# CNC plasma cutting gantry for 1500 × 3000 sheet

**Who needs it**
- Small fabrication shops that buy in cut blanks because a large cutting table costs too much.

**What it must do**
- Cut anywhere on a 1500 × 3000 mm sheet, up to 12 mm thick.
- Travel at 250 mm/s both ways, accelerating at 2 m/s²; raise and lower the torch at 50 mm/s.
- Cut outlines within ±0.5 mm.
- Find the sheet's surface before every pierce, also on painted or wet sheet.
- Lift the tip at least 70 mm clear of a 12 mm sheet.
- Carry 6.8 kg at the torch, beyond the torch itself.
- Keep the torch up when power fails.
- Survive a run into any end of travel at full speed.

**What it must fit**
- Machine torch, 65 A, barrel 32 mm, lead 17 mm, high-frequency start.
- The customer's free-standing slat bed, slat tops 490 mm above the floor.
- Our control cabinet: 48 V, up to four stepper outputs of 4.2 A peak, 24 V sensor inputs.

**Limits**
- Floor space 2.5 × 4.2 m with the gantry at either end, leads apart.
- Machine at most 300 kg, without bed, cabinet and power source.
- Two people put it up with hand tools: no piece over 20 kg or 4 m.
- Uneven workshop floors, grinding dust, sparks.

**Business**
- 12 machines a year.
- Works cost at most €6,000, without cabinet, torch and power source.
- We have a general metal shop: sawing, turning, milling, grinding, laser cutting, folding, welding and coating. Regional suppliers cast, forge, extrude, mould, print plastics, plate, and assemble circuit boards.

# The design

## From the sheet to the frame

The sheet needs 1,500 × 3,000 of torch travel. I allow 1,560 × 3,124 between buffers. Across, 1,560 of travel, a carriage 204 wide at its buffer seats and two 15 buffers put the end carriages' inner faces 1,794 apart, with the long rails 1,860 apart. The frame is 3,600 long.

Estimated moving masses are 55 kg for the whole gantry and 20 kg for the cross carriage, payload included. At 2 m/s² they need 110 N and 40 N, plus friction. The lifter carries about 100 N.

## Choices weighed

| Question | Chosen | Loses, and why |
|---|---|---|
| Frame | bolted 50 mm tube | Welded: one piece 3.6 m long and far over 20 kg |
| Long guides | supported 20 mm round rails | Profile rails: need a straighter seat than sawn tube gives, and cost more |
| Long drive | fixed toothed belt, motor travels | Circulating belt: twice the belt, plus end pulleys |
| Gantry motors | one each side | One side only: 40 N at the far end × 1.86 m is 570 N on blocks 130 apart, and the beam swings |
| Lifter | ball screw | Belt on a 15.9 mm radius pulley: 100 N needs 1.6 N m to hold, so its brake must be 25 times as strong as the screw's |
| Surface finding | torch floats and trips a switch | Electrical contact: fails on paint |

## Keeping two sides in step at 250 mm/s

A 20-tooth pulley of 5 mm pitch moves 100 mm a turn. Driven directly, a 200-step motor would move 0.5 mm per full step, the whole tolerance. A 20:60 belt stage brings this to 0.167 mm, with the motor at 450 rpm.

- Long axis: 1 N m × 3 / 0.0159 m = 188 N, about 170 N per side after losses. With the carriage hard over, one side moves about 35 kg and needs 70 N.
- Cross axis: the same reduction gives 170 N against 40 N.

Each countershaft runs in self-aligning bearings, because its housings sit on separate plates. Spacers with 10 mm pilots dowel the plates together. Two idlers lift the fixed belt over each drive pulley. Each side homes on its own slotted flag, which sets the gantry square.

The cross beam is a 60 × 60 slotted aluminium profile carrying a size 15 rail. With free ends it sags 200 × 1,860³ / (48 × 70,000 × 520,000) = 0.7 mm at mid-span. The torch finds the surface again at each pierce, so only the change along a single cut remains.

## A lifter that must stay up and survive a stall

A 12 × 4 ball screw gives 50 mm/s at 750 rpm. At that speed 0.5 N m gives about 700 N after losses. Unpowered, 100 N turns the screw with 100 × 0.004 / 2π = 0.064 N m. Motor detent and bearing drag are estimated at 0.085 N m.

The price is a stall force of 2,600 N, which sizes the rest:

- The angular contact pair takes 3,100 N axially.
- Rings of 36 × 23 at the stroke's ends see 2,600 / 602 mm² = 4.3 MPa.
- The torch floats 10 mm. A bar 16 high and 4.76 thick then takes the stall at about 160 MPa.
- On the sheet, a stall pushes up 0.15 m in front of the cross rail: 0.4 kN m, against about 0.24 kN m for its two blocks. The cabinet must limit the lifter's current on the way down, to a force still to be worked out.

The slide plate is ground to 4.4 mm, because its thickness sets the nut on the screw's axis.

## Tube joints that don't crush

Gussets of 4.76 plate lie on both faces of each joint in the side frames, with M10 bolts through the tube. At 40 N m a bolt pulls 20 kN, which would fold a 2 mm wall inward. Each through bolt therefore has an 18 × 2.5 sleeve that passes one wall and stands on the other: 20,000 / 122 mm² = 164 MPa.

## What twelve a year allows

Twelve machines don't repay dies or moulds, and the €6,000 aim rules out large machined frames. Most of the structure is sawn tube and laser-cut plate. The carriages' welded plates key into each other with tabs, so they need little jigging.

| Pieces | Material | Process |
|---|---|---|
| Beams, stringers, posts, cross tubes, ties | S235 tube | sawn, drilled in jigs, powder coated |
| Sleeves | S355 tube | sawn, zinc plated |
| Gussets, cheeks, saddle plates, deck | S235, 4.76 | laser cut, powder coated; carriages welded |
| Brackets, trays, covers, lifter channel, float box | S235, 1.9 to 4.76 | laser cut, folded; one thickness inside each bend |
| Retainer, stop disc, flags, slide plate | S235 | laser cut, zinc plated; slide plate ground |
| Countershafts | C45 | turned, keyways milled |
| Belt pins, idler spacers | 11SMnPb30 | turned, zinc plated |
| Idlers, thrust housing, plate spacers | 6061-T6 | turned |
| Bearing housings, stops, lifter blocks, belt clamps | 6061-T6 | milled |
| Cross beam | 6063-T6 | stock profile, sawn |
| Torch clamps | acetal, which insulates | milled |
| Packing blocks | beech | sawn |
| Distribution boards | FR4 | etched, soldered |

Rails, motors, belts, pulleys, bearings, screw, chains, switches and buffers are bought.

## Sparks, leads and earth

The chains bend at 55 mm. That is 7.9 diameters for a 7 mm motor cable, but only 3.2 for the torch lead, which therefore hangs from overhead. The motor and signal cables in the chains are screened against the arc start. Earth leads of 10 mm² join frame, gantry and carriage at bolted studs. Sparks can reach the float switch's lead, which loops close to the torch; it needs a heatproof sleeve, not in the model yet.

## Putting it up and reaching it later

Feet and stringers come first, then posts, beams, gussets and ties. Rails, blocks and end stops follow, the near right stop before its bracket, whose two bolts also hold the gussets there. Then come the end carriages, the beam, the drives, the cross carriage and the lifter, which is built on the bench. Slots tension the motor belts and draw screws the fixed ones. The near right belt pin is screwed from inside the tube, so reaching its screw later means taking off the stop's bracket and the inner gusset.

## Check against the brief

- **Full sheet:** met in travel, 1,560 × 3,124 between buffers and 3,042 between the long axis's flags. The sheet must lie about 59 mm left of the frame's centre. Its near edge overhangs the frame by 11 to 53 mm, so the bed's slats must reach over the near cross tube, which catches sparks. At the sheet's left edge a corner plate rises to about 40 mm below the slat tops, so deep slats must be notched there. The bed's legs must also clear three floor ties, 130 mm high. Whether the buyer's bed allows this is still to be asked.
- **Speeds and 2 m/s²:** met by calculation: 170 N a side against 70 N, and 170 N against 40 N across, which leaves at least 100 N for friction.
- **±0.5 mm:** to be tested, once belt stretch, guide play and the beam's sag along a cut are added up.
- **Surface finding:** to be tested on thin sheet, which the floating head presses with over 67 N at full payload. Paint and water don't affect the switch.
- **Lift:** met, 83 mm above a 12 mm sheet at the stop and 77 at the home switch, against 70.
- **6.8 kg:** met; 700 N is available against 100 N.
- **Power failure:** missed; both holding torques are estimates. Their margin of 0.085 / 0.064 = 1.3 is too thin over a hand changing a nozzle. The lifter motor needs a spring-applied brake of at least 2 × 0.064 = 0.13 N m, which the cabinet must feed. An output that drops together with the 48 V has to be settled with the buyer, and after it the brake's coil and its lead's way through both chains.
- **Overrun:** to be tested. Buffers stop the gantry within 4 mm at the motors' running force. Friction alone would hold the near right stop with only about 1.1 kN against 0.95 kN. A folded bracket of 4.76 steel therefore stands in front of it, on two M10 bolts through side beam and post. It can take the whole 0.95 kN, at about 150 MPa, so the stop can't slide off the rail.
- **Torch, bed height, cabinet:** met in fit, but the cabinet has no output for the lifter's brake yet; how the sensor signals bear the high-frequency start is to be tested. Fully lowered, the torch passes 5 mm clear of a corner plate, so it must not be clamped lower.
- **Floor space:** met, 2.25 × 3.70 m of 2.5 × 4.2 m.
- **Mass:** met on an estimate of 220 kg; the full sections add up to nearer 250 kg, against 300 kg.
- **Pieces:** met; the side beam is heaviest, 15 kg and 3.6 m.
- **Uneven floor:** met for dips of up to about 9 mm under a foot, the thread in hand; deeper ones need thicker packing.
- **€6,000:** not costed; a priced parts list must come before release. Round rails, tube, laser-cut plate and stock drives serve it.

Four more weak spots remain. Belts and pulleys are open beyond the folded covers, so the shop must fence the machine. Guards on all three drives must also keep fingers out where belts meet pulleys and idlers; their clearance past the frame has to be worked out. At the near end the long belts' clamps, and on the right the belt pin too, run in between the cheeks, where a front guard would stand. The cross axis has no switch at its right end, nor the lifter at its lower end, only the controller's limits. The guides have wipers but no bellows, so their life in grinding dust is to be tested. The shop must provide a ceiling hook and a running balancer for the torch lead, which the buyer hasn't confirmed yet.

The model below still lacks the lifter's brake, the belt guards and the heatproof sleeve on the float switch's lead. I won't release the machine for delivery until all three are in.

design.py (build123d, millimetres) builds the pieces and their assembly, and ends with product, the parts list, where each made piece names the folder of its shop programs. Its other words: bodies: what moves as one, the first standing still; joins: how the copies of a body hold; joints: a tree, each at 0 in the pose drawn; holds_by: the pair that keeps a setting, or hand, or load; stops: copies that meet at the end of a range; couples: gears, screws, belts and cables; cables: drawn only; order: each copy with the way it comes from, and how far; show: about six seconds of the product at work; yearly: how many are made in a year; spec: the ratings, loads, sizes and flows of such a product; drives: what moves each axis; tools: tool points with their payload. Part 1 of 4:

FILE: design.py
"""CNC plasma cutting gantry for 1500 x 3000 sheet: bolted tube frame, belt-driven gantry and carriage, ball-screw torch lifter."""
import math
from collections import defaultdict
from contextlib import contextmanager
from itertools import pairwise

from build123d import *


# ---- Stock and threads
PLATE, SHEET, THIN = 4.76, 3.04, 1.9  # every bend has an inside radius of one thickness
PITCH = {3: 0.5, 4: 0.7, 5: 0.8, 6: 1.0, 8: 1.25, 10: 1.5, 12: 1.75}
CORE = {3: 2.5, 4: 3.3, 5: 4.2, 6: 5.0, 8: 6.8, 10: 8.5}
CLEAR = {3: 3.4, 4: 4.5, 5: 5.5, 6: 6.6, 8: 9, 10: 11, 12: 13}
SUNK_HEAD = {3: 6.72, 4: 8.96}  # ISO 10642
LEAD_IN = 0.5
TAB, TAB_PLAY = 4, 0.1  # welded plates key into each other: a tab's length, and its play a side

# ---- Frame
TUBE, TUBE_CORNER = 50, 5
BEAM_WALL, TUBE_WALL = 3, 2
SLEEVE_D, SLEEVE_WALL, SLEEVE_HOLE = 18, 2.5, 18.5  # a sleeve passes one wall and stands on the other, so its bolt clamps that wall whatever the tube measures
RIVET_NUT = {5: (7, 12), 6: (9, 15)}  # hole, length
RIVET_HEAD, RIVET_SUNK = 1, 0.1  # the 90 degree head's height, and how far it lies below the face
FRAME_LENGTH, SIDE_X, FRAME_LOW, FRAME_TOP = 3600, 930, 80, 660
HALF = TUBE / 2
FRAME_MID = (FRAME_LOW + FRAME_TOP) / 2
POST_LENGTH = FRAME_TOP - FRAME_LOW - 2 * TUBE
POST_Y = [HALF + k * (FRAME_LENGTH - TUBE) / 4 for k in range(5)]
GUSSET_REACH, GUSSET_BOLT, POST_BOLTS = 130, 102, (55, 105)  # from where the tubes' centre lines cross
CORNER_REACH, CORNER_HALF, CORNER_POST_BOLT, CORNER_TUBE_BOLTS = 227, 130, 95, (58, 193)
TIE_END = SIDE_X - HALF - PLATE
TIE_BOLTS, TIE_FOOT = (36, 75), (36, 42)
END_FOOT_Y, PACKING, FOOT_HEIGHT = 85, 20, 135
TRAY_Z, TRAY_X, TRAY_WIDTH, TRAY_WALL, TRAY_LENGTH = 498, -1114, 92, 40, 2000
SHELF_X, SHELF_WIDTH = -1014, 106
BRACKET_REACH, BRACKET_DROP, BRACKET_FLANGE, BRACKET_BOLTS = 192, 155, 46, (54, 84)
TRAY_SCREWS, SHELF_SCREWS = (36, 18), 56

# ---- Long guides: SBR20 rail, SBR20UU blocks
SBR_AXIS, SBR_SHAFT, SBR_TOP, SBR_WIDTH, SBR_BASE, SBR_HOLES, SBR_PITCH, SBR_BLOCK_HOLES = 27, 20, 50, 45, 5, 30, 150, 35
SBR_SCREWS = [SBR_PITCH * (k + 0.5) for k in range(FRAME_LENGTH // SBR_PITCH)]
GANTRY_Y, BLOCK_SPAN, BASE_LENGTH = 270, 130, 180

# ---- End stops, on both sides at the far end and on the right at the near end; places on them are (across, up) from the rail's shaft
BUFFER_D, BUFFER_LENGTH, BUFFER_STUD = 16, 15, 8  # 250 N/mm: a run into the stops at full speed ends within 4
NEAR_STOP_Y, NEAR_STOP_THICK, NEAR_STOP_WIDTH, NEAR_STOP_LOW, NEAR_STOP_TOP = 21, 16, 36, -14, 54
NEAR_BUFFER, STOP_MOUTH, STOP_SLIT, STOP_SLIT_END, STOP_PINCH = (10, 21), 14, 7, 44, 14
FAR_STOP_Y, FAR_STOP_THICK, FAR_STOP_TOP, FAR_STOP_ARCH, FAR_BUFFER = SBR_SCREWS[-2], 24, 27, SBR_SHAFT + 1, (0, 19)
FAR_STOP_HEAD = (9.5, 5)  # the screws' heads are sunk, so that the right motor passes over them
STOP_BOLTS = [(POST_Y[0], FRAME_TOP - HALF - z) for z in (0, POST_BOLTS[0])]  # (y, z) of the two frame bolts that also hold the near stop's bracket
Y_RANGE = (NEAR_STOP_Y + NEAR_STOP_THICK / 2 + BUFFER_LENGTH + BASE_LENGTH / 2 - GANTRY_Y, FAR_STOP_Y - FAR_STOP_THICK / 2 - BUFFER_LENGTH - BASE_LENGTH / 2 - GANTRY_Y)
Y_SWITCH_X, Y_SWITCH_Y, Y_SWITCH_GAP, SWITCH_LENGTH, SWITCH_HOLE = 966, GANTRY_Y + BLOCK_SPAN / 2, 2.5, 62, 12.5  # it passes over its flags
Y_SWITCH_Z = FRAME_TOP + SBR_BASE + THIN + Y_SWITCH_GAP
FLAG_Y, FLAG_FINGER = {-1: SBR_SCREWS[1], 1: SBR_SCREWS[-3]}, (21, 41)  # home trips 5 before the buffers, the far limit 3042 further on
LIMIT_FINGER = 112  # the far flags stay under their switches until the buffers are squeezed

# ---- Belts and pulleys: HTD 5M, 15 wide
BELT_PITCH, BELT_WIDTH, BELT_BACK, BELT_LAND, TOOTH = 5, 15, 1.0, 0.57, 2.05  # back and land from the pitch line
TOOTH_D, GROOVE_D = 3, 3.2
TOOTH_AT = BELT_LAND + TOOTH - TOOTH_D / 2
BELT_LIFT = BELT_LAND + TOOTH / 2  # pitch line above the axis of pin or draw screw
SMALL_TEETH, LARGE_TEETH, PULLEY_WIDTH = 20, 60, 20
SMALL_R, LARGE_R = (n * BELT_PITCH / math.tau for n in (SMALL_TEETH, LARGE_TEETH))
Y_REDUCTION_BELT, X_REDUCTION_BELT = 425, 400
IDLER_D, IDLER_WIDTH = 50, 20
IDLER_R = IDLER_D / 2 + BELT_BACK
PIN_D, PIN_LENGTH, PIN_THREAD, PIN_FLATS, PIN_FLAT_WIDTH, PIN_HEXAGON = 20, 102, 20, 17, 20, 10
CLAMP_WIDTH, CLAMP_SCREWS, CLAMP_ROWS, CLAMP_LENGTH, CLAMP_THICK = 32, BELT_WIDTH + 4, 13, 26, 10  # the screws flank the belt
TENSIONER_LENGTH, TENSIONER_THICK, TAKE_UP = 60, 16, 17

# ---- Bearings (bore, outside, width, inner ring) and their housings
B2201, B7000, B608 = (12, 32, 14, 17.5), (10, 26, 8, 15), (8, 22, 7, 12.5)
BALL_TRACK, BALL_ROWS = 28, 10  # the 2201 aligns itself in a spherical raceway
HOUSING, HOUSING_CORNER, HOUSING_THICK, HOUSING_HOLES, SPIGOT_D, SPIGOT, LIP = 52, 4, 12, 38, 40, 4, 2
JOURNAL, FOOT_JOURNAL, SEAT_2201, SEAT_7000, FOOT_SEAT = 12.005, 8.005, 32.01, 26.01, 22.01  # turning shafts: the inner ring tight on k5, the outer sliding in H7
SEAT_608 = 21.99  # M7, a light press with retaining compound
END_FLOAT = 0.25  # in each housing, so that the cheeks' spacing can't preload the bearings
SHAFT_D, SHAFT_NOSE, COLLAR_D, SLIP = 14, 10, 17, 0.01  # the pulleys' seats are g6, that much under their H7 bores
KEYS, KEY_LENGTH = {SHAFT_D: (5, 3, 2.3), SHAFT_NOSE: (3, 1.8, 1.4)}, 14  # DIN 6885: side, depth in the shaft, depth in the hub

# ---- NEMA 23 motors
NEMA, NEMA_HOLES, NEMA_PILOT, NEMA_FLANGE, MOTOR_SHAFT, MOTOR_FLAT = 57, 47.14, 38.1, 5, 8, 0.5
Y_MOTOR, Z_MOTOR, END_CAP = 112, 76, 12
X_MOTOR = 82
MOTOR_REACH, PULLEY_REACH = 21, 15  # from the flange to the shaft's end and to the middle of the pulley
Y_PLUG, X_PLUG, Z_PLUG = Y_MOTOR - 8, X_MOTOR - 8, 40  # each motor's socket, behind its flange

# ---- End carriages; places on the cheeks are (y, z) from the countershaft
DRIVE_Y, DRIVE_Z = 335, 785
CHEEK_X, CHEEK_GAP, SADDLE_X = 985, 76, 897
OUTER_X = CHEEK_X + PLATE + CHEEK_GAP
SADDLE_WIDTH = CHEEK_X - SADDLE_X
REDUCTION_X, Y_BELT_X = CHEEK_X + PULLEY_REACH, 1026
PIN_X, PIN_Z = SIDE_X + HALF + PLATE, FRAME_TOP - HALF
SETBACK = {-1: 0, 1: 8 * BELT_PITCH}  # the right side's near pin and front idler lie further back
NEAR_PIN_Y = {side: POST_Y[0] + setback for side, setback in SETBACK.items()}
CHEEK_MID, CHEEK_HALF, KNEE, SKIRT, SKIRT_CUT, SLOPE, SLOPE_LENGTH = -30, 125, -58, -190, 20, 22, 120
COVER_SCREWS, COVER_INSET, COVER_FLANGE = (15, 50, 85), 17, 28
GUARD_MID, GUARD_SCREWS, GUARD_WIDTH, GUARD_LENGTH = 70, (-35, 0, 35), 48, 100
Y_IDLERS = {side: [(y, PIN_Z + BELT_LIFT + IDLER_R - DRIVE_Z) for y in (setback - 118, 25)] for side, setback in SETBACK.items()}
CHEEK_SPACERS = [(50, -72), (-22, -100)]
MOTOR_ANGLE = {-1: 36, 1: -21}  # the right motor sits low, behind the beam and above the far stop
SHAFT_TURN = {side: degrees % (360 / LARGE_TEETH) for side, degrees in MOTOR_ANGLE.items()}  # how each countershaft stands in its belts
Y_LUG_REACH, Y_LUG_HEIGHT, Y_LUG_TAB = 18, 30, 16  # the left rail has no near stop: a buffer on this lug meets the belt pin
Y_LUG_Y = NEAR_PIN_Y[-1] + PIN_D / 2 + BUFFER_LENGTH - Y_RANGE[0]
BASE_TABS, TOP_TAB, STOP_RIB_FOOT = [(195, 225), (315, 345)], (347, 365), (255, 275)  # along Y
WEB_TABS, RIB_TAB, STOP_RIB_TAB = [(730, 755), (790, 815)], (855, 880), (722, 738)  # along Z
WEB_END_TAB, ANCHOR_TAB = (29, 59), (933, 953)  # along X: from the saddle's inner edge, and from the middle
STOP_RIB_REAR, STOP_RIB_TOP = 285, 766  # backs the web's edge where the cross buffer lands
GANTRY_BOX = (-63, -28)
BASE_Z = FRAME_TOP + SBR_TOP

# ---- Cross beam: 60 x 60 profile with 8 slots, HGR15 rail, HGH15CA blocks
BEAM, BEAM_LENGTH, BEAM_Y, BEAM_Z, SLOT, SLOT_LIP = 60, 1930, 275, 800, 15, 2.2
BEAM_FRONT, BEAM_REAR, BEAM_TOP, X_RAIL_Z = BEAM_Y - BEAM / 2, BEAM_Y + BEAM / 2, BEAM_Z + BEAM / 2, BEAM_Z + SLOT
WEB_SCREW_X, TOP_SCREW_X, TOP_PLATE_Y = 922, (910, 950), (230, 369)
EAR_TOP, ANCHOR_X, ANCHOR_CLAMP_X, ANCHOR_LEG = 903, (905, 978), 938, 57
HG_RAIL, HG_HEIGHT, HG_PITCH, HG_HOLES, HG_LENGTH, HG_SEAT = 15, 28, 60, 26, 61.4, 9.7
X_RAIL_LENGTH, X_RAIL_SCREWS = 1780, 30
X_BELT_Y, X_BELT_Z = BEAM_REAR + BELT_BACK, 870
BEAM_TRAY_LENGTH, BEAM_TRAY_WIDTH, BEAM_TRAY_SCREWS = 1620, 74, (-760, -380, 0, 380, 760)

# ---- Cross carriage; places on deck and motor plate are (x, y) from its countershaft
X_DRIVE = (160, 246)
CARRIAGE_X, CARRIAGE_WIDTH, CARRIAGE_LOW, X_BLOCK_SPAN = 143, 204, 728, 138
CARRIAGE_BACK = BEAM_FRONT - HG_HEIGHT
DECK_Z, DECK_REAR, MOTOR_PLATE_Z, X_MOTOR_ANGLE = 885, 318, 935, 30
X_REDUCTION_Z = MOTOR_PLATE_Z + PLATE - PULLEY_REACH
DECK_TABS = [(-80, -50), (50, 80)]  # from the carriage's middle
X_IDLERS = [(x, X_BELT_Y - IDLER_R - X_DRIVE[1]) for x in (-42, 42)]
DECK_SPACERS = [(-20, 61), (66, -12), (-60, 5)]
X_SWITCH, X_SWITCH_Z = (-146, 14), 841
LEAD_D, LEAD_POST, CLIP_REACH, CLIP_THICK = 17, (-140, 40), 22, 1.5  # a clip keeps the lead's pull off the floating torch
X_LUG_SPAN, X_LUG_HEIGHT, X_LUG_TAB, X_BUFFER_Y, X_BUFFER_Z = 204, 38, 22, 249, 749  # the buffers point along the travel; they touch with 10 of rail left and the hood 6 from the frame's bolts
X_RANGE = tuple(way * (SADDLE_X - X_LUG_SPAN / 2 - BUFFER_LENGTH) - CARRIAGE_X for way in (-1, 1))

# ---- Lifter
LIFTER_X, SCREW_Y, LIFTER_WIDTH, LIFTER_DEPTH, LIFTER_LOW, LIFTER_TOP = 84, 164, 70, 65, 725, 1002
LIFTER_BACK = CARRIAGE_BACK - PLATE
FOOT_SCREWS, HEAD_SCREWS = ([(x, z) for x in (-24.5, 24.5) for z in rows] for rows in ((737, 760), (968, 992)))  # through the web into the blocks
# Both blocks seat in the corner of the web and the left flange, and stand 1 clear of the right one; sizes from the screw's axis
BLOCK_LEFT, BLOCK_RIGHT, BLOCK_REAR, BLOCK_CORNER = SHEET - LIFTER_WIDTH / 2, 31, LIFTER_BACK - SHEET - SCREW_Y, 4
NOTCH_WIDTH, NOTCH_FRONT = 38, 23  # the rail and the slide's ends pass through both blocks
MOTOR_BLOCK_Z, MOTOR_BLOCK_FRONT, FOOT_BLOCK_Z, FOOT_BLOCK_FRONT, BLOCK_HEIGHT, WINDOW = 962, -28, 728, -19, 40, 18
TOP_BOLTS, LOW_BOLTS = [(4, 976), (34, 976)], [(15, 752), (35, 752)]
THRUST_D, THRUST_BORE, THRUST_SCREWS, BLOCK_THREAD, ACCESS_HOLE = 46, 28, 25.4, 11, 9.5
THRUST_Z, THRUST_NIP = MOTOR_BLOCK_Z - LIP - 2 * B7000[2], 0.6  # the outer rings stand proud, so that the retainer clamps even the narrowest pair
MG_RAIL, MG_HEIGHT, MG_PITCH, MG_HOLES, MG_LENGTH, MG_SEAT = 10, 16, 40, (25, 25), 58.8, 5.5  # MGN15H
Z_RAIL_LENGTH, Z_RAIL_SCREWS, Z_RAIL_MID = 260, 7, 860
SLIDE_Z, SLIDE_WIDTH, SLIDE_END, SLIDE_HEIGHT, Z_BLOCK_SPAN = 853, 58, 36, 118, 80  # fully lowered, the torch still passes over the frame's corner plates
SLIDE_THICK = 4.4  # ground on both faces: it sets the ball nut on the screw's axis
LIFTER_NUTS = [(x, SLIDE_Z) for x in (-22, 22)]  # midway between the access holes for the hood's screws
SLIDE_BACK = LIFTER_BACK - SHEET - MG_HEIGHT
NUT_BLOCK_HEIGHT, NUT_BLOCK_SCREWS, NUT_D, NUT_FLANGE, NUT_SCREWS = 38, (44, 24), 22, 8, (27.7, 16)  # SFU1204
NUT_Z = SLIDE_Z - NUT_BLOCK_HEIGHT / 2
PAD, PAD_BORE, PAD_D = 5, 23, 36  # a ring round the screw at each end: 4.3 MPa when the motor stalls
Z_RANGE = (FOOT_BLOCK_Z + BLOCK_HEIGHT + PAD + PLATE + NUT_FLANGE - NUT_Z, THRUST_Z - PLATE - PAD - NUT_BLOCK_HEIGHT - NUT_Z)
COUPLING_Z, COUPLING_LENGTH, COUPLING_SCREWS = 969, 30, (7, 21)
HOOD_FRONT, HOOD_WIDTH, HOOD_DEPTH, HOOD_LOW, HOOD_TOP = 129.5, 80, 42, 627, 920
HOOD_NOTCH, HOOD_SHOULDER = 12, 902  # above their shoulders the flanges are cut back, to pass the motor block's bolt and the home switch
HOOD_CLIP, CHANNEL_CLIP, SMALL_CLIP_REACH = (144, 655), (188, 775), 8  # (y, z) of the float switch's lead at the two ends of its loop
FLOAT_WIDTH, FLOAT_HEIGHT, FLOAT_DEPTH, FLOAT_Z, FLOAT_BLOCK_Z = 60, 126, 29, 690, 704
HOOD_PAD, FLOAT_RAIL, FLOAT_TRAVEL, FLOAT_SWITCH_X, FLOAT_LEAD_Z = 60, 80, 10, 22, 708
FLOAT_FRONT = HOOD_FRONT - HG_HEIGHT - SHEET
FLOAT_LID = FLOAT_Z + FLOAT_HEIGHT / 2 - SHEET
FLOAT_STOP, FLOAT_STOP_INSET = 16, 18  # a bar on edge through both walls takes the lifter's stall at 160 MPa
FLOAT_STOP_TOP = FLOAT_LID - FLOAT_RAIL - FLOAT_TRAVEL
MINI_SWITCH, MINI_THICK, MINI_HOLE = 25, 7.4, 16
SWITCH_GAP = 1.2  # of a range of 2.5
FLOAT_SWITCH_Z = FLOAT_LID - SWITCH_GAP - MINI_HOLE
Z_SWITCH = (HOOD_FRONT + HOOD_DEPTH + SWITCH_GAP + MINI_HOLE - SCREW_Y, HOOD_SHOULDER + Z_RANGE[1] - 6)  # the hood's shoulder passes it 6 before the stop
TORCH_Y, TORCH_D, TORCH_TIP, TORCH_CAP, TORCH_BARREL, TORCH_NUT, TORCH_BOOT = 78, 32, 523, 34, 200, 40, 83
TORCH_CLAMP_SPAN, TORCH_CLAMP_THICK, TORCH_CLAMP_D, TORCH_CLAMP_SCREWS, PINCH_Y, PINCH_WIDTH, SLIT = 104, 12, 46, 35, -27, 18, 4
ARM_LENGTH, ARM_DEPTH = 76, 40

# ---- Junction boxes and their board
BOX, BOX_HEIGHT, BOX_LID, BOX_WALL, BOX_BOSS, ENTRY_Z, ENTRY_D = 72, 40, 10, 2, 7, 24, 20  # each plug passes its entry, and the split grommet closes behind it
BOARD, BOARD_THICK, BOARD_HOLES = 62, 1.6, 52
MOTOR_CABLE, TRUNK_CABLE, SWITCH_CABLE, EARTH_CABLE = 7, 6, 4, 7
# wall (degrees), cable, socket's poles
PORTS = {"in": (90, TRUNK_CABLE, 6), "switch 1": (180, SWITCH_CABLE, 3), "switch 2": (270, SWITCH_CABLE, 3), "switch 3": (0, SWITCH_CABLE, 3)}
SOCKET_AT, SOCKETS, PLUG_TOP = 19, {6: (12.7, 7.4, 10), 4: (9.7, 7.4, 10), 3: (9.9, 5.8, 7)}, 20  # Micro-Fit 3.0 and JST XH

# ---- Earth studs M8, on masked faces of the last tray bracket, the left cheek and the deck
FRAME_STUD, GANTRY_STUD, CARRIAGE_STUD = (80, -60), (75, -14), (-118, 32)
LUG_THICK, LUG_REACH, LUG_BARREL = 1.5, 28, 8

# ---- Cable chains: inside 25 high, bend radius 55
LINK, LINK_HEIGHT, LINK_SIDE, CHAIN_FOOT, CHAIN_WEB, CHAIN_END_SCREW = 46, 37, 7.5, 33, 12, 24
CHAIN_RISE = LINK * (1 + math.sqrt(2))
CHAIN_NUT_SEAT, LANE = 5, 8  # what is left of the towed end's web over its nut pockets; the cables' pitch
Y_CHAIN, Y_CHAIN_START = (72, 35, 2), 1940  # width, links below, links above; each run is over half the travel that shortens it
X_CHAIN, X_CHAIN_START, X_CHAIN_Y = (54, 12, 8), -80, 349
Y_CHAIN_Z = TRAY_Z + THIN + LINK_HEIGHT / 2
X_CHAIN_Z = MOTOR_PLATE_Z - CHAIN_WEB - LINK_HEIGHT / 2 - CHAIN_RISE
Y_CHAIN_END = Y_CHAIN_START - LINK * (Y_CHAIN[1] - Y_CHAIN[2])
X_CHAIN_END = X_CHAIN_START + LINK * (X_CHAIN[1] - X_CHAIN[2])
TOW_Y, TOW_Z, TOW_SCREWS = Y_CHAIN_END - 20, Y_CHAIN_Z + CHAIN_RISE + LINK_HEIGHT / 2 + CHAIN_WEB, [(-13, 22), (13, 22)]
BEAM_TRAY_Z = X_CHAIN_Z - LINK_HEIGHT / 2 - THIN

# ---- Cable ways
MAIN_BEND, SWITCH_BEND = 26, 15
Y_LANES = ["earth", "right motor", "carriage signals", "lifter motor", "cross motor", "left motor", "gantry signals"]  # from the frame outward
X_LANES = ["earth", "carriage signals", "lifter motor", "cross motor"]  # from the beam outward
RISER_Y, RISER_X = Y_CHAIN_END + 68, X_CHAIN_END - 70  # where they rise behind the towed ends
RISER_LEAN, RISER_STAGGER = 0.8, 4.5
BEAM_LANE_Z, X_CHAIN_TOP = BEAM_TRAY_Z + THIN + LANE / 2, X_CHAIN_Z + CHAIN_RISE
SMALL_CLIP_HEIGHT = SWITCH_CABLE / 2 + CLIP_THICK

BOTH, CENTRE = (-1, 1), [(0, 0)]
ON_BASE = (Align.CENTER, Align.CENTER, Align.MIN)


# ---- Patterns and features that many pieces share
def corners(dx, dy=None, at=(0, 0)):
    return [(at[0] + i * dx / 2, at[1] + j * (dy or dx) / 2) for i in BOTH for j in BOTH]


def row(count, pitch):
    return [(k - (count - 1) / 2) * pitch for k in range(count)]


def polar(r, degrees, at=(0, 0)):
    return at[0] + r * math.cos(math.radians(degrees)), at[1] + r * math.sin(math.radians(degrees))


def outline(points, radius=0, plane=Plane.XY):
    with BuildSketch(plane) as s:
        Polygon(*points, align=None)
        if radius:
            fillet(s.vertices(), radius)
    return s.sketch


def panel(x0, x1, y0, y1, radius=0, plane=Plane.XY):
    return outline([(x0, y0), (x1, y0), (x1, y1), (x0, y1)], radius, plane)


def block(x0, x1, y0, y1, z0, z1, mode=Mode.ADD):
    extrude(panel(x0, x1, y0, y1, plane=Plane.XY.offset(z0)), z1 - z0, mode=mode)


def turned(profile, mode=Mode.ADD):
    """A profile of (radius, z) revolved about Z."""
    revolve(outline(profile, plane=Plane.XZ), Axis.Z, mode=mode)


def ring(bore, outside, z0, z1):
    turned([(bore / 2, z0), (outside / 2, z0), (outside / 2, z1), (bore / 2, z1)])


def seat(d, mouth, floor):
    """A bore on Z with a lead-in at its mouth."""
    inward = math.copysign(LEAD_IN, floor - mouth)
    turned([(0, mouth), (d / 2 + LEAD_IN, mouth), (d / 2, mouth + inward), (d / 2, floor), (0, floor)], Mode.SUBTRACT)


def holes(d, points=((0, 0),), plane=Plane.XY, depth=None):
    with Locations(plane), Locations(*points):
        Hole(d / 2, depth)


def tapped(d, depth, points=((0, 0),), plane=Plane.XY):
    """Blind threads, drilled three pitches deeper."""
    holes(d, points, plane, depth)
    holes(CORE[d], points, plane, depth + 3 * PITCH[d])


def countersunk(d, points, plane):
    with Locations(plane), Locations(*points):
        CounterSinkHole(CLEAR[d] / 2, SUNK_HEAD[d] / 2, counter_sink_angle=90)


def rivet_nut_holes(d, points, face):
    r = RIVET_NUT[d][0] / 2
    with Locations(face), Locations(*points):
        CounterSinkHole(r, r + RIVET_HEAD + RIVET_SUNK, 2 * BEAM_WALL, 90)


def sleeve_holes(points, mouth, bolt=10):
    """mouth: the wall that the sleeves pass."""
    holes(CLEAR[bolt], points, mouth)
    holes(SLEEVE_HOLE, points, mouth, 2 * BEAM_WALL)


def tab(xs, ys, origin=(0, 0), play=0, mode=Mode.ADD):
    """xs and ys: its two spans, in a frame where the plate's zero lies at origin."""
    (x0, x1), (y0, y1) = ((min(span) - zero - play, max(span) - zero + play) for span, zero in zip((xs, ys), origin))
    block(x0, x1, y0, y1, 0, PLATE, mode)


def slot(xs, ys, origin=(0, 0)):
    tab(xs, ys, origin, TAB_PLAY, Mode.SUBTRACT)


def flange(a, b, height, t):
    """Folds a wall up along a to b, its outer face; the base lies to the left and ends 2 t short of that line."""
    along = Vector(*b) - Vector(*a)
    with BuildSketch(Plane(Vector(*a), x_dir=(-along.Y, along.X, 0), z_dir=along)) as s:
        with BuildLine():
            Polyline((2 * t, t), (2 * t, 0))
            CenterArc((2 * t, 2 * t), 2 * t, 180, 90)
            Polyline((0, 2 * t), (0, height), (t, height), (t, 2 * t))
            CenterArc((2 * t, 2 * t), t, 180, 90)
        make_face()
    extrude(s.sketch, along.length, dir=along.normalized())


def channel(width, y0, y1, height, t):
    extrude(panel(2 * t - width / 2, width / 2 - 2 * t, y0, y1), t)
    flange((width / 2, y0), (width / 2, y1), height, t)
    flange((-width / 2, y1), (-width / 2, y0), height, t)


def angle(width, y0, y1, height, t):
    """The heel lies on the Y axis, the base runs toward +X."""
    extrude(panel(2 * t, width, y0, y1), t)
    flange((0, y1), (0, y0), height, t)


def stepped(steps, z=0):
    """The profile of a shaft from (diameter, length) steps, with a lead-in at each end."""
    points = []
    for d, length in steps:
        points += [(d / 2, z), (d / 2, z + length)]
        z += length
    (r0, z0), (r1, z1) = points[0], points[-1]
    return [(0, z0), (r0 - LEAD_IN, z0), (r0, z0 + LEAD_IN), *points[1:-1], (r1, z1 - LEAD_IN), (r1 - LEAD_IN, z1), (0, z1)]


def tube_section(wall, plane):
    with BuildSketch(plane) as s:
        RectangleRounded(TUBE, TUBE, TUBE_CORNER)
        RectangleRounded(TUBE - 2 * wall, TUBE - 2 * wall, TUBE_CORNER - wall, mode=Mode.SUBTRACT)
    return s.sketch


# ---- Frame
LONG_BOLTS = [POST_Y[0], POST_Y[0] + GUSSET_BOLT, *(y + way * GUSSET_BOLT for y in POST_Y[1:-1] for way in BOTH), POST_Y[-1] - GUSSET_BOLT, POST_Y[-1]]
POST_HOLES = [way * (POST_LENGTH / 2 + HALF - z) for way in BOTH for z in POST_BOLTS]
CORNER_HOLES = [(0, -CORNER_POST_BOLT), (0, CORNER_POST_BOLT), *((x, 0) for x in CORNER_TUBE_BOLTS)]
RAIL_HOLES = [(way * SBR_HOLES / 2, y) for way in BOTH for y in SBR_SCREWS]
END_FEET = (END_FOOT_Y, FRAME_LENGTH - END_FOOT_Y)
TRAY_POSTS = POST_Y[:3]
BRACKET_SCREWS = corners(*TRAY_SCREWS, (TRAY_X, 0)) + [(SHELF_X + x, 0) for x in row(2, SHELF_SCREWS)]
LEFT_WALL, FRONT_WALL, TOP_WALL = Plane.YZ.offset(-HALF), Plane.XZ.offset(HALF), Plane.XY.offset(HALF)


def chain_screws(width, along):
    return [(along, way * (width / 2 - 15)) for way in BOTH]


def make_side_beam():
    with BuildPart() as p:
        extrude(tube_section(BEAM_WALL, Plane.XZ), -FRAME_LENGTH)
        sleeve_holes([(y, 0) for y in LONG_BOLTS], LEFT_WALL)
        rivet_nut_holes(5, RAIL_HOLES, TOP_WALL)  # SBR20 rail
        for d, x in ((CLEAR[10], HALF), (SLEEVE_HOLE, -HALF)):  # the near right belt pin's screw sits inside the tube
            holes(d, [(NEAR_PIN_Y[1], 0)], Plane.YZ.offset(x), 2 * BEAM_WALL)
    return p.part


def make_stringer():
    with BuildPart() as p:
        extrude(tube_section(TUBE_WALL, Plane.XZ), -FRAME_LENGTH)
        sleeve_holes([(y, 0) for y in LONG_BOLTS], LEFT_WALL)
        sleeve_holes([(0, y) for y in END_FEET], TOP_WALL, 12)
    return p.part


def make_post(end=False, tray=False):
    with BuildPart() as p:
        extrude(tube_section(TUBE_WALL, Plane.XY), POST_LENGTH / 2, both=True)
        sleeve_holes([(0, z) for z in POST_HOLES], LEFT_WALL)
        if end:
            sleeve_holes(CORNER_HOLES[:2], FRONT_WALL)
        if tray:
            sleeve_holes([(0, TRAY_Z - FRAME_MID - z) for z in BRACKET_BOLTS], LEFT_WALL)
    return p.part


def make_end_post():
    return make_post(end=True)


def make_tray_post():
    return make_post(tray=True)


def make_tray_end_post():
    return make_post(end=True, tray=True)


def make_cross_tube():
    with BuildPart() as p:
        extrude(tube_section(TUBE_WALL, Plane.YZ), SIDE_X - HALF, both=True)
        sleeve_holes([(way * (SIDE_X - x), 0) for way in BOTH for x in CORNER_TUBE_BOLTS], FRONT_WALL)
    return p.part


def make_floor_tie():
    with BuildPart() as p:
        extrude(tube_section(TUBE_WALL, Plane.YZ), math.floor(TIE_END), both=True)
        sleeve_holes([(way * (TIE_END - x), 0) for way in BOTH for x in TIE_BOLTS], TOP_WALL)
    return p.part


def make_crush_sleeve(wall=TUBE_WALL):
    with BuildPart() as p:
        ring(SLEEVE_D - 2 * SLEEVE_WALL, SLEEVE_D, wall - HALF, HALF)
    return p.part


def make_beam_sleeve():
    return make_crush_sleeve(BEAM_WALL)


def make_corner_gusset(more=()):
    with BuildPart() as p:
        extrude(outline([(-HALF, -HALF), (GUSSET_REACH, -HALF), (GUSSET_REACH, HALF), (HALF, GUSSET_REACH), (-HALF, GUSSET_REACH)], 3), PLATE)
        holes(CLEAR[10], [(0, 0), (GUSSET_BOLT, 0), *((0, y) for y in POST_BOLTS), *more])
    return p.part


def make_pin_gusset():
    return make_corner_gusset([(SETBACK[1], 0)])


def make_post_gusset():
    half = [(GUSSET_REACH, -HALF), (GUSSET_REACH, HALF), (HALF, GUSSET_REACH)]
    with BuildPart() as p:
        extrude(outline(half + [(-x, y) for x, y in half[::-1]], 3), PLATE)
        holes(CLEAR[10], [(-GUSSET_BOLT, 0), (GUSSET_BOLT, 0), *((0, y) for y in POST_BOLTS)])
    return p.part


def make_corner_plate():
    half = [(CORNER_REACH, HALF), (HALF + 5, CORNER_HALF), (-HALF, CORNER_HALF)]
    with BuildPart() as p:
        extrude(outline(half + [(x, -y) for x, y in half[::-1]], 3), PLATE)
        holes(CLEAR[10], CORNER_HOLES)
    return p.part


def make_tie_bracket():
    half, reach, height = 60, 95, 100
    with BuildPart() as p:
        extrude(outline([(2 * PLATE, -half), (54, -half), (reach, -HALF), (reach, HALF), (54, half), (2 * PLATE, half)]), PLATE)
        flange((0, half), (0, -half), height, PLATE)
        for way in BOTH:
            extrude(outline([(way * half, 40), (way * half, height), (way * HALF, height)], plane=Plane.YZ), PLATE, mode=Mode.SUBTRACT)
        holes(CLEAR[10], [(x, 0) for x in TIE_BOLTS])
        holes(CLEAR[12], [(TIE_FOOT[0], way * TIE_FOOT[1]) for way in BOTH])
        holes(CLEAR[10], [(0, z - HALF) for z in POST_BOLTS], Plane.YZ)
    return p.part


def make_packing_block():
    with BuildPart() as p:
        Box(60, 60, PACKING, align=ON_BASE)
    return p.part


def make_levelling_foot():
    with BuildPart() as p:
        turned([(0, 0), (19, 0), (19, 4), (9, 9), (6, 9), (6, FOOT_HEIGHT - 1), (5, FOOT_HEIGHT), (0, FOOT_HEIGHT)])
        extrude(hexagon(14, 9), 8)
    return p.part


def make_tray_bracket():
    edge, mid = 2 * SHEET, BRACKET_FLANGE / 2
    with BuildPart() as p:
        extrude(outline([(16, -edge), (edge, -16), (edge, -BRACKET_DROP), (20, -BRACKET_DROP), (BRACKET_REACH, -20), (BRACKET_REACH, -edge)]), SHEET)
        flange((BRACKET_REACH, 0), (16, 0), BRACKET_FLANGE, SHEET)
        flange((0, -16), (0, -BRACKET_DROP), BRACKET_FLANGE, SHEET)
        holes(CLEAR[10], [(-z, mid) for z in BRACKET_BOLTS], Plane.YZ)
        holes(CLEAR[5], [(-x - SIDE_X - HALF, mid + y) for x, y in BRACKET_SCREWS], Plane.XZ)
        holes(CLEAR[8], [FRAME_STUD])
    return p.part


def tray_length(start, end):
    """The chain's tray is two lengths that butt on the middle bracket"""
    channel(TRAY_WIDTH, start, end, TRAY_WALL, THIN)
    holes(CLEAR[5], [(x, y) for post in TRAY_POSTS for x, y in corners(*TRAY_SCREWS, (0, post)) if start < y < end])


def make_front_chain_tray():
    with BuildPart() as p:
        tray_length(0, math.floor(TRAY_POSTS[1]))
    return p.part


def make_rear_chain_tray():
    with BuildPart() as p:
        tray_length(math.ceil(TRAY_POSTS[1]), TRAY_LENGTH)
        holes(CLEAR[4], [(x, Y_CHAIN_START + y) for y, x in chain_screws(Y_CHAIN[0], CHAIN_FOOT)])
    return p.part


def make_shelf():
    with BuildPart() as p:
        angle(SHELF_WIDTH, 0, TRAY_LENGTH, TRAY_WALL / 2, THIN)
        holes(CLEAR[5], [(SHELF_WIDTH / 2 + x, y) for x in row(2, SHELF_SCREWS) for y in TRAY_POSTS])
    return p.part


def make_earth_lug():
    half = LUG_BARREL / 2
    with BuildPart() as p:
        ring(8.4, 16, 0, LUG_THICK)
        block(6, LUG_REACH, -half, half, 0, LUG_THICK)
        block(LUG_REACH - 12, LUG_REACH, -half, half, 0, LUG_BARREL)
    return p.part


CONTROL_PLUG_D = 19


def make_control_plug():
    with BuildPart() as p:
        turned(stepped([(12, 10), (16, 16), (CONTROL_PLUG_D, 8), (12, 6)]))
        block(-1, 1, 5, 7, 34, 40, Mode.SUBTRACT)  # keyway
    return p.part


# ---- Guides
def make_long_rail():
    edge = SBR_WIDTH / 2
    with BuildPart() as p:
        with BuildSketch(Plane.XZ):
            Polygon((-edge, 0), (edge, 0), (edge, SBR_BASE), (9, SBR_BASE), (4, 19), (-4, 19), (-9, SBR_BASE), (-edge, SBR_BASE), align=None)
            with Locations((0, SBR_AXIS)):
                Circle(SBR_SHAFT / 2)
        extrude(amount=-FRAME_LENGTH)
        holes(CLEAR[5], RAIL_HOLES)
    return p.part


def make_long_block():
    with BuildPart() as p:
        with BuildSketch(Plane.XZ):
            Polygon((-24, 11), (-9.5, 11), (-5, 19), (5, 19), (9.5, 11), (24, 11), (24, SBR_TOP), (-24, SBR_TOP), align=None)
            with Locations((0, SBR_AXIS)):
                Circle(SBR_SHAFT / 2 + 0.03, mode=Mode.SUBTRACT)
        extrude(amount=25, both=True)
        holes(6, corners(SBR_BLOCK_HOLES), Plane.XY.offset(SBR_TOP), 12)
    return p.part


def rail_section(height, gap=0.0):
    """A size 15 profile rail with its two raceways."""
    with BuildSketch(Plane.XZ) as s:
        Rectangle(15 + 2 * gap, height + gap, align=(Align.CENTER, Align.MIN))
        with Locations((-7.5, 0.7 * height), (7.5, 0.7 * height)):
            Circle(0.14 * height - gap, mode=Mode.SUBTRACT)
    return s.sketch


def profile_rail(height, length, count, pitch, screw, screw_seat):
    with BuildPart() as p:
        extrude(rail_section(height), length / 2, both=True)
        with Locations(*[(0, y, height) for y in row(count, pitch)]):
            CounterBoreHole(CLEAR[screw] / 2, 0.75 * (screw + 1), height - screw_seat)
    return p.part


def guide_block(rail, width, length, top, pattern, screw):
    with BuildPart() as p:
        block(-width / 2, width / 2, 7 - length / 2, length / 2 - 7, 4, top)
        block(0.5 - width / 2, width / 2 - 0.5, -length / 2, length / 2, 4, top - 0.5)  # ball returns and wipers
        extrude(rail_section(rail, 0.03), length, both=True, mode=Mode.SUBTRACT)
        holes(screw, pattern, Plane.XY.offset(top), 1.5 * screw)
    return p.part


def make_cross_rail():
    return profile_rail(HG_RAIL, X_RAIL_LENGTH, X_RAIL_SCREWS, HG_PITCH, 4, HG_SEAT)


def make_cross_block():
    return guide_block(HG_RAIL, 34, HG_LENGTH, HG_HEIGHT, corners(HG_HOLES), 4)


def make_float_rail():
    return profile_rail(HG_RAIL, FLOAT_RAIL, 2, HG_PITCH, 4, HG_SEAT)


def make_float_block():
    return make_cross_block()


def make_lifter_rail():
    return profile_rail(MG_RAIL, Z_RAIL_LENGTH, Z_RAIL_SCREWS, MG_PITCH, 3, MG_SEAT)


def make_lifter_block():
    return guide_block(MG_RAIL, 32, MG_LENGTH, MG_HEIGHT, corners(*MG_HOLES), 3)


def near_stop_outline():
    r = NEAR_STOP_WIDTH / 2
    with BuildSketch() as s:
        add(panel(-r, r, NEAR_STOP_LOW, NEAR_STOP_TOP - r))
        with Locations((0, NEAR_STOP_TOP - r)):
            Circle(r)
    return s.sketch


def make_near_stop():
    """Its screw draws both legs onto the rail's shaft."""
    with BuildPart() as p:
        extrude(near_stop_outline(), NEAR_STOP_THICK)
        seat(SBR_SHAFT, NEAR_STOP_THICK, 0)  # SBR20 shaft
        block(-STOP_MOUTH / 2, STOP_MOUTH / 2, NEAR_STOP_LOW, 0, 0, NEAR_STOP_THICK, Mode.SUBTRACT)
        with BuildSketch(), Locations((0, STOP_SLIT_END / 2)):
            SlotCenterToCenter(STOP_SLIT_END, STOP_SLIT, rotation=90)
        extrude(amount=NEAR_STOP_THICK, mode=Mode.SUBTRACT)
        holes(CLEAR[5], [(STOP_PINCH, NEAR_STOP_THICK / 2)], Plane.YZ)
        tapped(5, BUFFER_STUD + 2, [NEAR_BUFFER], Plane.XY.offset(NEAR_STOP_THICK))
    return p.part


def make_far_stop():
    """A bridge over the shaft, on a pair of the rail's own screws."""
    foot = SBR_BASE - SBR_AXIS
    with BuildPart() as p:
        block(-SBR_WIDTH / 2, SBR_WIDTH / 2, foot, FAR_STOP_TOP, 0, FAR_STOP_THICK)
        fillet(p.edges().filter_by(Axis.Z).group_by(Axis.Y)[-1], 2)
        holes(FAR_STOP_ARCH)
        block(-FAR_STOP_ARCH / 2, FAR_STOP_ARCH / 2, foot, 0, 0, FAR_STOP_THICK, Mode.SUBTRACT)
        with Locations(Plane((0, FAR_STOP_TOP, FAR_STOP_THICK / 2), (1, 0, 0), (0, 1, 0))), GridLocations(SBR_HOLES, 0, 2, 1):
            CounterBoreHole(CLEAR[5] / 2, FAR_STOP_HEAD[0] / 2, FAR_STOP_HEAD[1])
        tapped(5, BUFFER_STUD + 2, [FAR_BUFFER], Plane.XY.offset(FAR_STOP_THICK))
    return p.part


def make_stop_bracket():
    """Its wall stands in front of the near stop, which friction alone would barely hold; places are (y, z) from the upper bolt."""
    face, low, high = NEAR_STOP_Y - NEAR_STOP_THICK / 2 - POST_Y[0], 65, 103
    bend = face - 2 * PLATE
    with BuildPart() as p:
        extrude(outline([(18, -73), (18, 20), (bend, low - 5), (bend, high), (-55, high), (-55, 40), (-18, -40), (-18, -73)]), PLATE)
        flange((face, low), (face, high), 48, PLATE)
        holes(CLEAR[10], [(0, 0), (0, -POST_BOLTS[0])])
    return p.part


def make_switch_flag(end=FLAG_FINGER[1]):
    """Under one of the rail's screws, with its edge along the rail's web; the slot sets the trip point, and with it the gantry's squareness."""
    inner, outer, tail, tip = -5.8, 7, -15, Y_SWITCH_X + 7 - SIDE_X - SBR_HOLES / 2
    with BuildPart() as p:
        extrude(outline([(inner, tail), (outer, tail), (outer, FLAG_FINGER[0]), (tip, FLAG_FINGER[0]), (tip, end), (inner, end)], 1), THIN)
        with BuildSketch():
            SlotCenterToCenter(6, CLEAR[5], rotation=90)
        extrude(amount=THIN, mode=Mode.SUBTRACT)
    return p.part


def make_limit_flag():
    return make_switch_flag(LIMIT_FINGER)


def make_buffer():
    with BuildPart() as p:
        turned(shank(5, BUFFER_STUD) + [(2.5, 0), (BUFFER_D / 2, 0), (BUFFER_D / 2, BUFFER_LENGTH), (0, BUFFER_LENGTH)])
        fillet(p.edges().sort_by(Axis.Z)[-1], 1)
    return p.part


def make_stop_pad():
    with BuildPart() as p:
        ring(PAD_BORE, PAD_D, 0, PAD)
    return p.part


# ---- Belts: a wheel is (x, y, pitch radius), the radius positive where it lies left of the belt; the teeth point right
def heading(a, b):
    return math.atan2(b[1] - a[1], b[0] - a[0]) - math.asin((b[2] - a[2]) / math.dist(a[:2], b[:2]))


def on_wheel(wheel, way, left=0.0):
    x, y, r = wheel
    return Vector(x + (r - left) * math.sin(way), y - (r - left) * math.cos(way))


def wrap(wheel, arrive, leave):
    turn = math.copysign(1, wheel[2])
    return wheel, arrive, arrive + turn * ((turn * (leave - arrive)) % math.tau)


def belt_edge(wraps, left):
    """Arcs and straights that run parallel to the pitch line."""
    arcs = [Edge.make_three_point_arc(*(on_wheel(w, way, left) for way in (a, (a + b) / 2, b))) for w, a, b in wraps if a != b]
    return arcs + [Edge.make_line(on_wheel(w, b, left), on_wheel(v, b, left)) for (w, _, b), (v, _, _) in pairwise(wraps)]


def belt_teeth(wraps, run):
    """The centres of the teeth, the first one run along the pitch line."""
    spots = []
    for (w, a, b), (v, _, _) in pairwise(wraps):
        arc, straight = (b - a) * w[2], on_wheel(v, b) - on_wheel(w, b)
        while run < arc + straight.length:
            spots.append(on_wheel(w, a + run / w[2], -TOOTH_AT) if run < arc else on_wheel(w, b, -TOOTH_AT) + straight.normalized() * (run - arc))
            run += BELT_PITCH
        run -= arc + straight.length
    return spots


def centres(length):
    """The centre distance that a closed belt gives the two pulleys."""
    c = length / 4
    for _ in range(30):
        lean = math.asin((LARGE_R - SMALL_R) / c)
        c = (length - math.pi * (LARGE_R + SMALL_R) - 2 * lean * (LARGE_R - SMALL_R)) / (2 * math.cos(lean))
    return c


def closed_belt(length):
    large, small = (0, 0, -LARGE_R), (centres(length), 0, -SMALL_R)
    out, back = heading(large, small), heading(small, large)
    wraps = [wrap(large, back, out), wrap(small, out, back), (large, back, back)]
    with BuildPart() as p:
        with BuildSketch():
            add(Face(Wire(belt_edge(wraps, BELT_BACK))))
            add(Face(Wire(belt_edge(wraps, -BELT_LAND))), mode=Mode.SUBTRACT)
            with Locations(*belt_teeth(wraps, (back * LARGE_R) % BELT_PITCH)):
                Circle(TOOTH_D / 2)
        extrude(amount=BELT_WIDTH / 2, both=True)
    return p.part


def make_long_reduction_belt():
    return closed_belt(Y_REDUCTION_BELT)


def make_cross_reduction_belt():
    return closed_belt(X_REDUCTION_BELT)


def belt_loop(idlers, turn=0):
    """The bight that two idlers lift out of a fixed belt and over the drive pulley; it travels with the drive."""
    first, drive, last = (*idlers[0], IDLER_R), (0, 0, -SMALL_R), (*idlers[1], IDLER_R)
    up, down, parting = heading(first, drive), heading(drive, last), math.acos(IDLER_D / 2 / (IDLER_R + BELT_LAND))
    wraps = [wrap(first, parting, up), wrap(drive, up, down), wrap(last, down, -parting)]
    ends = [Edge.make_line(on_wheel(w, way, BELT_BACK), on_wheel(w, way, -BELT_LAND)) for w, way in ((first, parting), (last, -parting))]
    crown = (up - parting) * IDLER_R + (on_wheel(drive, up) - on_wheel(first, up)).length + (up - math.radians(turn)) * SMALL_R
    with BuildPart() as p:
        with BuildSketch():
            add(Face(Wire(belt_edge(wraps, BELT_BACK) + belt_edge(wraps, -BELT_LAND) + ends)))
            with Locations(*belt_teeth(wraps, crown % BELT_PITCH + BELT_PITCH)):
                Circle(TOOTH_D / 2)
        extrude(amount=BELT_WIDTH / 2, both=True)
    return p.part


def make_left_belt_loop():
    return belt_loop(Y_IDLERS[-1], SHAFT_TURN[-1])


def make_right_belt_loop():
    return belt_loop(Y_IDLERS[1], SHAFT_TURN[1])


def make_cross_belt_loop():
    return belt_loop([(x, -y) for x, y in X_IDLERS])


def belt_strand(start, clamp):
    """The corners of a straight strand along X that ends in the clamp centred at x = clamp; it runs on under the bight"""
    land, back = BELT_LIFT - BELT_LAND, BELT_LIFT + BELT_BACK
    end = clamp + 2.5 * BELT_PITCH
    teeth = [end - BELT_PITCH * (k + 0.5) for k in range(int((end - start) / BELT_PITCH + 0.01))]
    flanks = [(x + dx, land - dy) for x in teeth for dx, dy in ((TOOTH_D / 2, 0), (0.4, TOOTH), (-0.4, TOOTH), (-TOOTH_D / 2, 0))]
    return [(start, back), (end, back), (end, land), *flanks, (start, land)]


TENSIONER_REACH = TENSIONER_LENGTH - CLAMP_LENGTH / 2
Y_TENSIONER = POST_Y[-1] - PIN_FLATS / 2 - TAKE_UP - TENSIONER_REACH
X_TENSIONER = BELT_PITCH * round((CHEEK_X - TAKE_UP - TENSIONER_REACH + ANCHOR_CLAMP_X) / BELT_PITCH) - ANCHOR_CLAMP_X
FOLD_CLAMP, FOLD_HALF = 26, BELT_LIFT + BELT_BACK


def long_belt(side):
    """Folded round the near pin, its tail clamped tooth into tooth."""
    neck, outside = FOLD_CLAMP - 6, PIN_D / 2 + BELT_BACK + BELT_LAND
    strand = [(neck, FOLD_HALF), *belt_strand(neck + 16, Y_TENSIONER - NEAR_PIN_Y[side])[1:], (neck + 16, -FOLD_HALF), (neck, -FOLD_HALF)]
    edge, eye = (Wire([Edge.make_three_point_arc(polar(r, -65), (-r, 0), polar(r, 65)), *Wire.make_polygon([polar(r, 65), *points, polar(r, -65)], close=False).edges()])
                 for r, points in ((outside, strand), (PIN_D / 2, [(neck - 1, 1.4), (neck - 1, -1.4)])))
    with BuildPart() as p:
        extrude(Pos(Z=-BELT_WIDTH / 2) * Face(edge, [eye]), BELT_WIDTH, dir=(0, 0, 1), clean=False)
    return p.part


def make_left_belt():
    return long_belt(-1)


def make_right_belt():
    return long_belt(1)


def make_cross_belt():
    edge = Wire.make_polygon(belt_strand(-ANCHOR_CLAMP_X - 2.5 * BELT_PITCH, X_TENSIONER))
    with BuildPart() as p:
        extrude(Pos(Z=-BELT_WIDTH / 2) * Face(edge), BELT_WIDTH, dir=(0, 0, 1), clean=False)
    return p.part


def key_floor(d):
    return d / 2 - KEYS[d][1]


# By the pulley's bore: thread, length, degrees round the shaft, radius of the tip. Two screws hold on a motor's flatted shaft, one bears on a key.
SET_SCREWS = {MOTOR_SHAFT: [(5, 6, 0, MOTOR_SHAFT / 2 - MOTOR_FLAT), (5, 6, 90, MOTOR_SHAFT / 2)], SHAFT_D: [(4, 4, 0, key_floor(SHAFT_D) + KEYS[SHAFT_D][0])], SHAFT_NOSE: []}


def pulley(teeth, bore):
    tip, half = teeth * BELT_PITCH / math.tau - BELT_LAND, PULLEY_WIDTH / 2 - 1.5
    with BuildPart() as p:
        with BuildSketch(Plane.XY.offset(-half)):
            Circle(tip)
            with PolarLocations(tip + BELT_LAND - TOOTH_AT, teeth):
                Circle(GROOVE_D / 2, mode=Mode.SUBTRACT)
        extrude(amount=2 * half)
        with Locations((0, 0, half), (0, 0, -PULLEY_WIDTH / 2)):
            Cylinder(18, 1.5, align=ON_BASE)  # flanges on the small pulleys, hub faces on the large one
        Cylinder(bore / 2, PULLEY_WIDTH, rotation=(0, 0, 180), mode=Mode.SUBTRACT)
        if bore in KEYS:
            side, _, depth = KEYS[bore]
            block(0, bore / 2 + depth, -side / 2, side / 2, -PULLEY_WIDTH, PULLEY_WIDTH, Mode.SUBTRACT)
        for d, _, degrees, _ in SET_SCREWS[bore]:
            with BuildSketch(Plane.YZ.rotated((0, 0, degrees))):
                Circle(d / 2)
            extrude(amount=tip + 1, mode=Mode.SUBTRACT, clean=False)
    return p.part


def make_motor_pulley():
    return pulley(SMALL_TEETH, MOTOR_SHAFT)


def make_large_pulley():
    return pulley(LARGE_TEETH, SHAFT_D)


def make_long_drive_pulley():
    return pulley(SMALL_TEETH, SHAFT_D)


def make_cross_drive_pulley():
    return pulley(SMALL_TEETH, SHAFT_NOSE)


PIN_BELT = Y_BELT_X - PIN_X
PIN_STEPS = [(PIN_D, PIN_LENGTH)]


def make_belt_pin():
    with BuildPart() as p:
        turned(stepped(PIN_STEPS))
        for z in (0, PIN_LENGTH - PIN_HEXAGON):
            with BuildSketch(Plane.XY.offset(z)):
                Circle(PIN_D)
                RegularPolygon(PIN_FLATS / 2, 6, major_radius=False, mode=Mode.SUBTRACT)
            extrude(amount=PIN_HEXAGON, mode=Mode.SUBTRACT)
        tapped(10, PIN_THREAD)
        for way in BOTH:
            block(way * PIN_FLATS / 2, way * PIN_D, -PIN_D, PIN_D, PIN_BELT - PIN_FLAT_WIDTH / 2, PIN_BELT + PIN_FLAT_WIDTH / 2, Mode.SUBTRACT)
        holes(CLEAR[8], [(0, PIN_BELT)], Plane.YZ)
    return p.part


def make_clamp_bar(hole=CLEAR[4], thick=SHEET):
    with BuildPart() as p:
        extrude(panel(-6, 6, -CLAMP_WIDTH / 2, CLAMP_WIDTH / 2, 2), thick)
        holes(hole, [(0, y) for y in row(2, CLAMP_SCREWS)])
    return p.part


def make_tapped_bar():
    return make_clamp_bar(4, PLATE)


CLAMP_GROOVES, CLAMP_HOLES, CLAMP_RELIEF = row(5, BELT_PITCH), corners(CLAMP_ROWS, CLAMP_SCREWS), 2.5
GROOVE_DEPTH = TOOTH_AT - BELT_LAND + GROOVE_D / 2

def grooves():
    """Five belt grooves in the face z = 0, and four threads that begin below them."""
    with BuildSketch(Plane.XZ) as s, Locations(*[(x, 0) for x in CLAMP_GROOVES]):
        SlotOverall(2 * GROOVE_DEPTH, GROOVE_D, rotation=90)
    extrude(s.sketch, CLAMP_WIDTH, both=True, mode=Mode.SUBTRACT)
    holes(4, CLAMP_HOLES)
    holes(CLEAR[4], CLAMP_HOLES, depth=CLAMP_RELIEF)


def make_belt_clamp():
    with BuildPart() as p:
        block(-CLAMP_LENGTH / 2, CLAMP_LENGTH / 2, -CLAMP_WIDTH / 2, CLAMP_WIDTH / 2, -CLAMP_THICK, 0)
        grooves()
    return p.part


def make_belt_tensioner():
    axis = -TOOTH / 2
    with BuildPart() as p:
        block(-CLAMP_LENGTH / 2, TENSIONER_REACH, -CLAMP_WIDTH / 2, CLAMP_WIDTH / 2, axis - TENSIONER_THICK / 2, axis + TENSIONER_THICK / 2)
        block(-CLAMP_LENGTH, CLAMP_LENGTH / 2, -CLAMP_WIDTH, CLAMP_WIDTH, 0, TENSIONER_THICK, Mode.SUBTRACT)
        grooves()
        tapped(8, 25, [(0, axis)], Plane.YZ.offset(TENSIONER_REACH))
    return p.part


# ---- Shafts, bearings and idlers
def inner_ring(size):
    with BuildPart() as p:
        ring(size[0], size[3], 0, size[2])
    return p.part


def outer_ring(size):
    with BuildPart() as p:
        ring(size[3] + 0.6, size[1], 0, size[2])
        chamfer(p.edges().filter_by(GeomType.CIRCLE).group_by(SortBy.RADIUS)[-1], 0.3)
    return p.part


def ball_track(gap):
    """The 2201's two rows of balls as one band"""
    with BuildSketch(Plane.XZ) as s:
        Circle(BALL_TRACK / 2 + gap)
        add(panel(B2201[3] / 2, BALL_TRACK, -BALL_ROWS / 2 - gap, BALL_ROWS / 2 + gap), mode=Mode.INTERSECT)
    return Pos(Z=B2201[2] / 2) * s.sketch


def make_shaft_bearing_inner():
    with BuildPart() as p:
        add(inner_ring(B2201))
        revolve(ball_track(0), Axis.Z)
    return p.part


def make_shaft_bearing_outer():
    with BuildPart() as p:
        add(outer_ring(B2201))
        revolve(ball_track(0.05), Axis.Z, mode=Mode.SUBTRACT)
    return p.part


def make_thrust_bearing_inner():
    return inner_ring(B7000)


def make_thrust_bearing_outer():
    return outer_ring(B7000)


def make_small_bearing_inner():
    return inner_ring(B608)


def make_small_bearing_outer():
    return outer_ring(B608)


BEARING_TOP = HOUSING_THICK - LIP
BEARING_LOW, DECK_BEARING_LOW = BEARING_TOP - B2201[2], LIP - SPIGOT
LIP_BORE = 28


def make_bearing_housing(mouth=-SPIGOT, floor=BEARING_TOP + END_FLOAT):
    with BuildPart() as p:
        extrude(panel(-HOUSING / 2, HOUSING / 2, -HOUSING / 2, HOUSING / 2, HOUSING_CORNER), HOUSING_THICK)
        turned([(0, 0), (SPIGOT_D / 2, 0), (SPIGOT_D / 2, LEAD_IN - SPIGOT), (SPIGOT_D / 2 - LEAD_IN, -SPIGOT), (0, -SPIGOT)])
        holes(LIP_BORE)
        seat(SEAT_2201, mouth, floor)  # bearing 2201
        holes(CLEAR[5], corners(HOUSING_HOLES))
    return p.part


def make_deck_housing():
    """Its lip lies below, to carry the upright shaft."""
    return make_bearing_housing(HOUSING_THICK, DECK_BEARING_LOW)


def housing_holes():
    holes(SPIGOT_D + 0.2)
    holes(5, corners(HOUSING_HOLES))


Y_SHAFT_X = CHEEK_X - BEARING_TOP
RELIEF, NOSE_THREAD = (6.2, 2.5), 11
Y_SHAFT_STEPS = [(JOURNAL, B2201[2]), (SHAFT_D - SLIP, PULLEY_REACH + PULLEY_WIDTH / 2 + BEARING_LOW), (COLLAR_D, Y_BELT_X - REDUCTION_X - PULLEY_WIDTH),
                 (SHAFT_D - SLIP, OUTER_X + PLATE + BEARING_LOW - Y_BELT_X + PULLEY_WIDTH / 2), (JOURNAL, B2201[2])]
Y_SHAFT_KEYS = [(SHAFT_D, x - Y_SHAFT_X) for x in (REDUCTION_X, Y_BELT_X)]
X_COLLAR_Z, X_NOSE = DECK_Z + PLATE + HOUSING_THICK, [(8, NOSE_THREAD), RELIEF, (SHAFT_NOSE - SLIP, PULLEY_WIDTH - 1)]  # a nut clamps the pulley to the shoulder
X_SHAFT_Z = X_BELT_Z + PULLEY_WIDTH / 2 - sum(length for _, length in X_NOSE)
X_SHAFT_STEPS = [*X_NOSE, (JOURNAL, X_COLLAR_Z - X_BELT_Z - PULLEY_WIDTH / 2), (COLLAR_D, X_REDUCTION_Z - PULLEY_WIDTH / 2 - X_COLLAR_Z), *Y_SHAFT_STEPS[1::-1]]
X_SHAFT_KEYS = [(SHAFT_NOSE, X_BELT_Z - X_SHAFT_Z), (SHAFT_D, X_REDUCTION_Z - X_SHAFT_Z)]


def key_outline(side, plane=Plane.XY):
    with BuildSketch(plane) as s:
        SlotOverall(KEY_LENGTH, side, rotation=90)
    return s.sketch


def make_key(side):
    with BuildPart() as p:
        extrude(key_outline(side), side)
    return p.part


def countershaft(steps, keys):
    with BuildPart() as p:
        turned(stepped(steps))
        for d, z in keys:
            extrude(key_outline(KEYS[d][0], Plane((key_floor(d), 0, z), (0, 1, 0), (1, 0, 0))), d, mode=Mode.SUBTRACT)
    return p.part


def make_long_countershaft():
    return countershaft(Y_SHAFT_STEPS, Y_SHAFT_KEYS)


def make_cross_countershaft():
    return countershaft(X_SHAFT_STEPS, X_SHAFT_KEYS)


IDLER_LIP_BORE = 18
IDLER_STEPS = [(IDLER_D, IDLER_WIDTH)]


def make_idler():
    with BuildPart() as p:
        turned(stepped(IDLER_STEPS, -IDLER_WIDTH / 2))
        holes(IDLER_LIP_BORE)
        seat(SEAT_608, IDLER_WIDTH / 2, -B608[2])  # two bearings 608
    return p.part


AXLE_HOLE, AXLE_NOSE = 8.2, (12, 4)  # an idler's axle is an M8 cap screw, which clamps its inner rings and a spacer to the plate
Y_IDLER_REACH, X_IDLER_REACH = Y_BELT_X - CHEEK_X - PLATE, DECK_Z - X_BELT_Z


def idler_spacer_steps(reach):
    """reach: from the plate to the middle of the idler."""
    return [(20, reach - B608[2] - AXLE_NOSE[1]), AXLE_NOSE]


def make_long_idler_spacer(reach=Y_IDLER_REACH):
    with BuildPart() as p:
        turned(stepped(idler_spacer_steps(reach)))
        holes(AXLE_HOLE)
    return p.part


def make_cross_idler_spacer():
    return make_long_idler_spacer(X_IDLER_REACH)
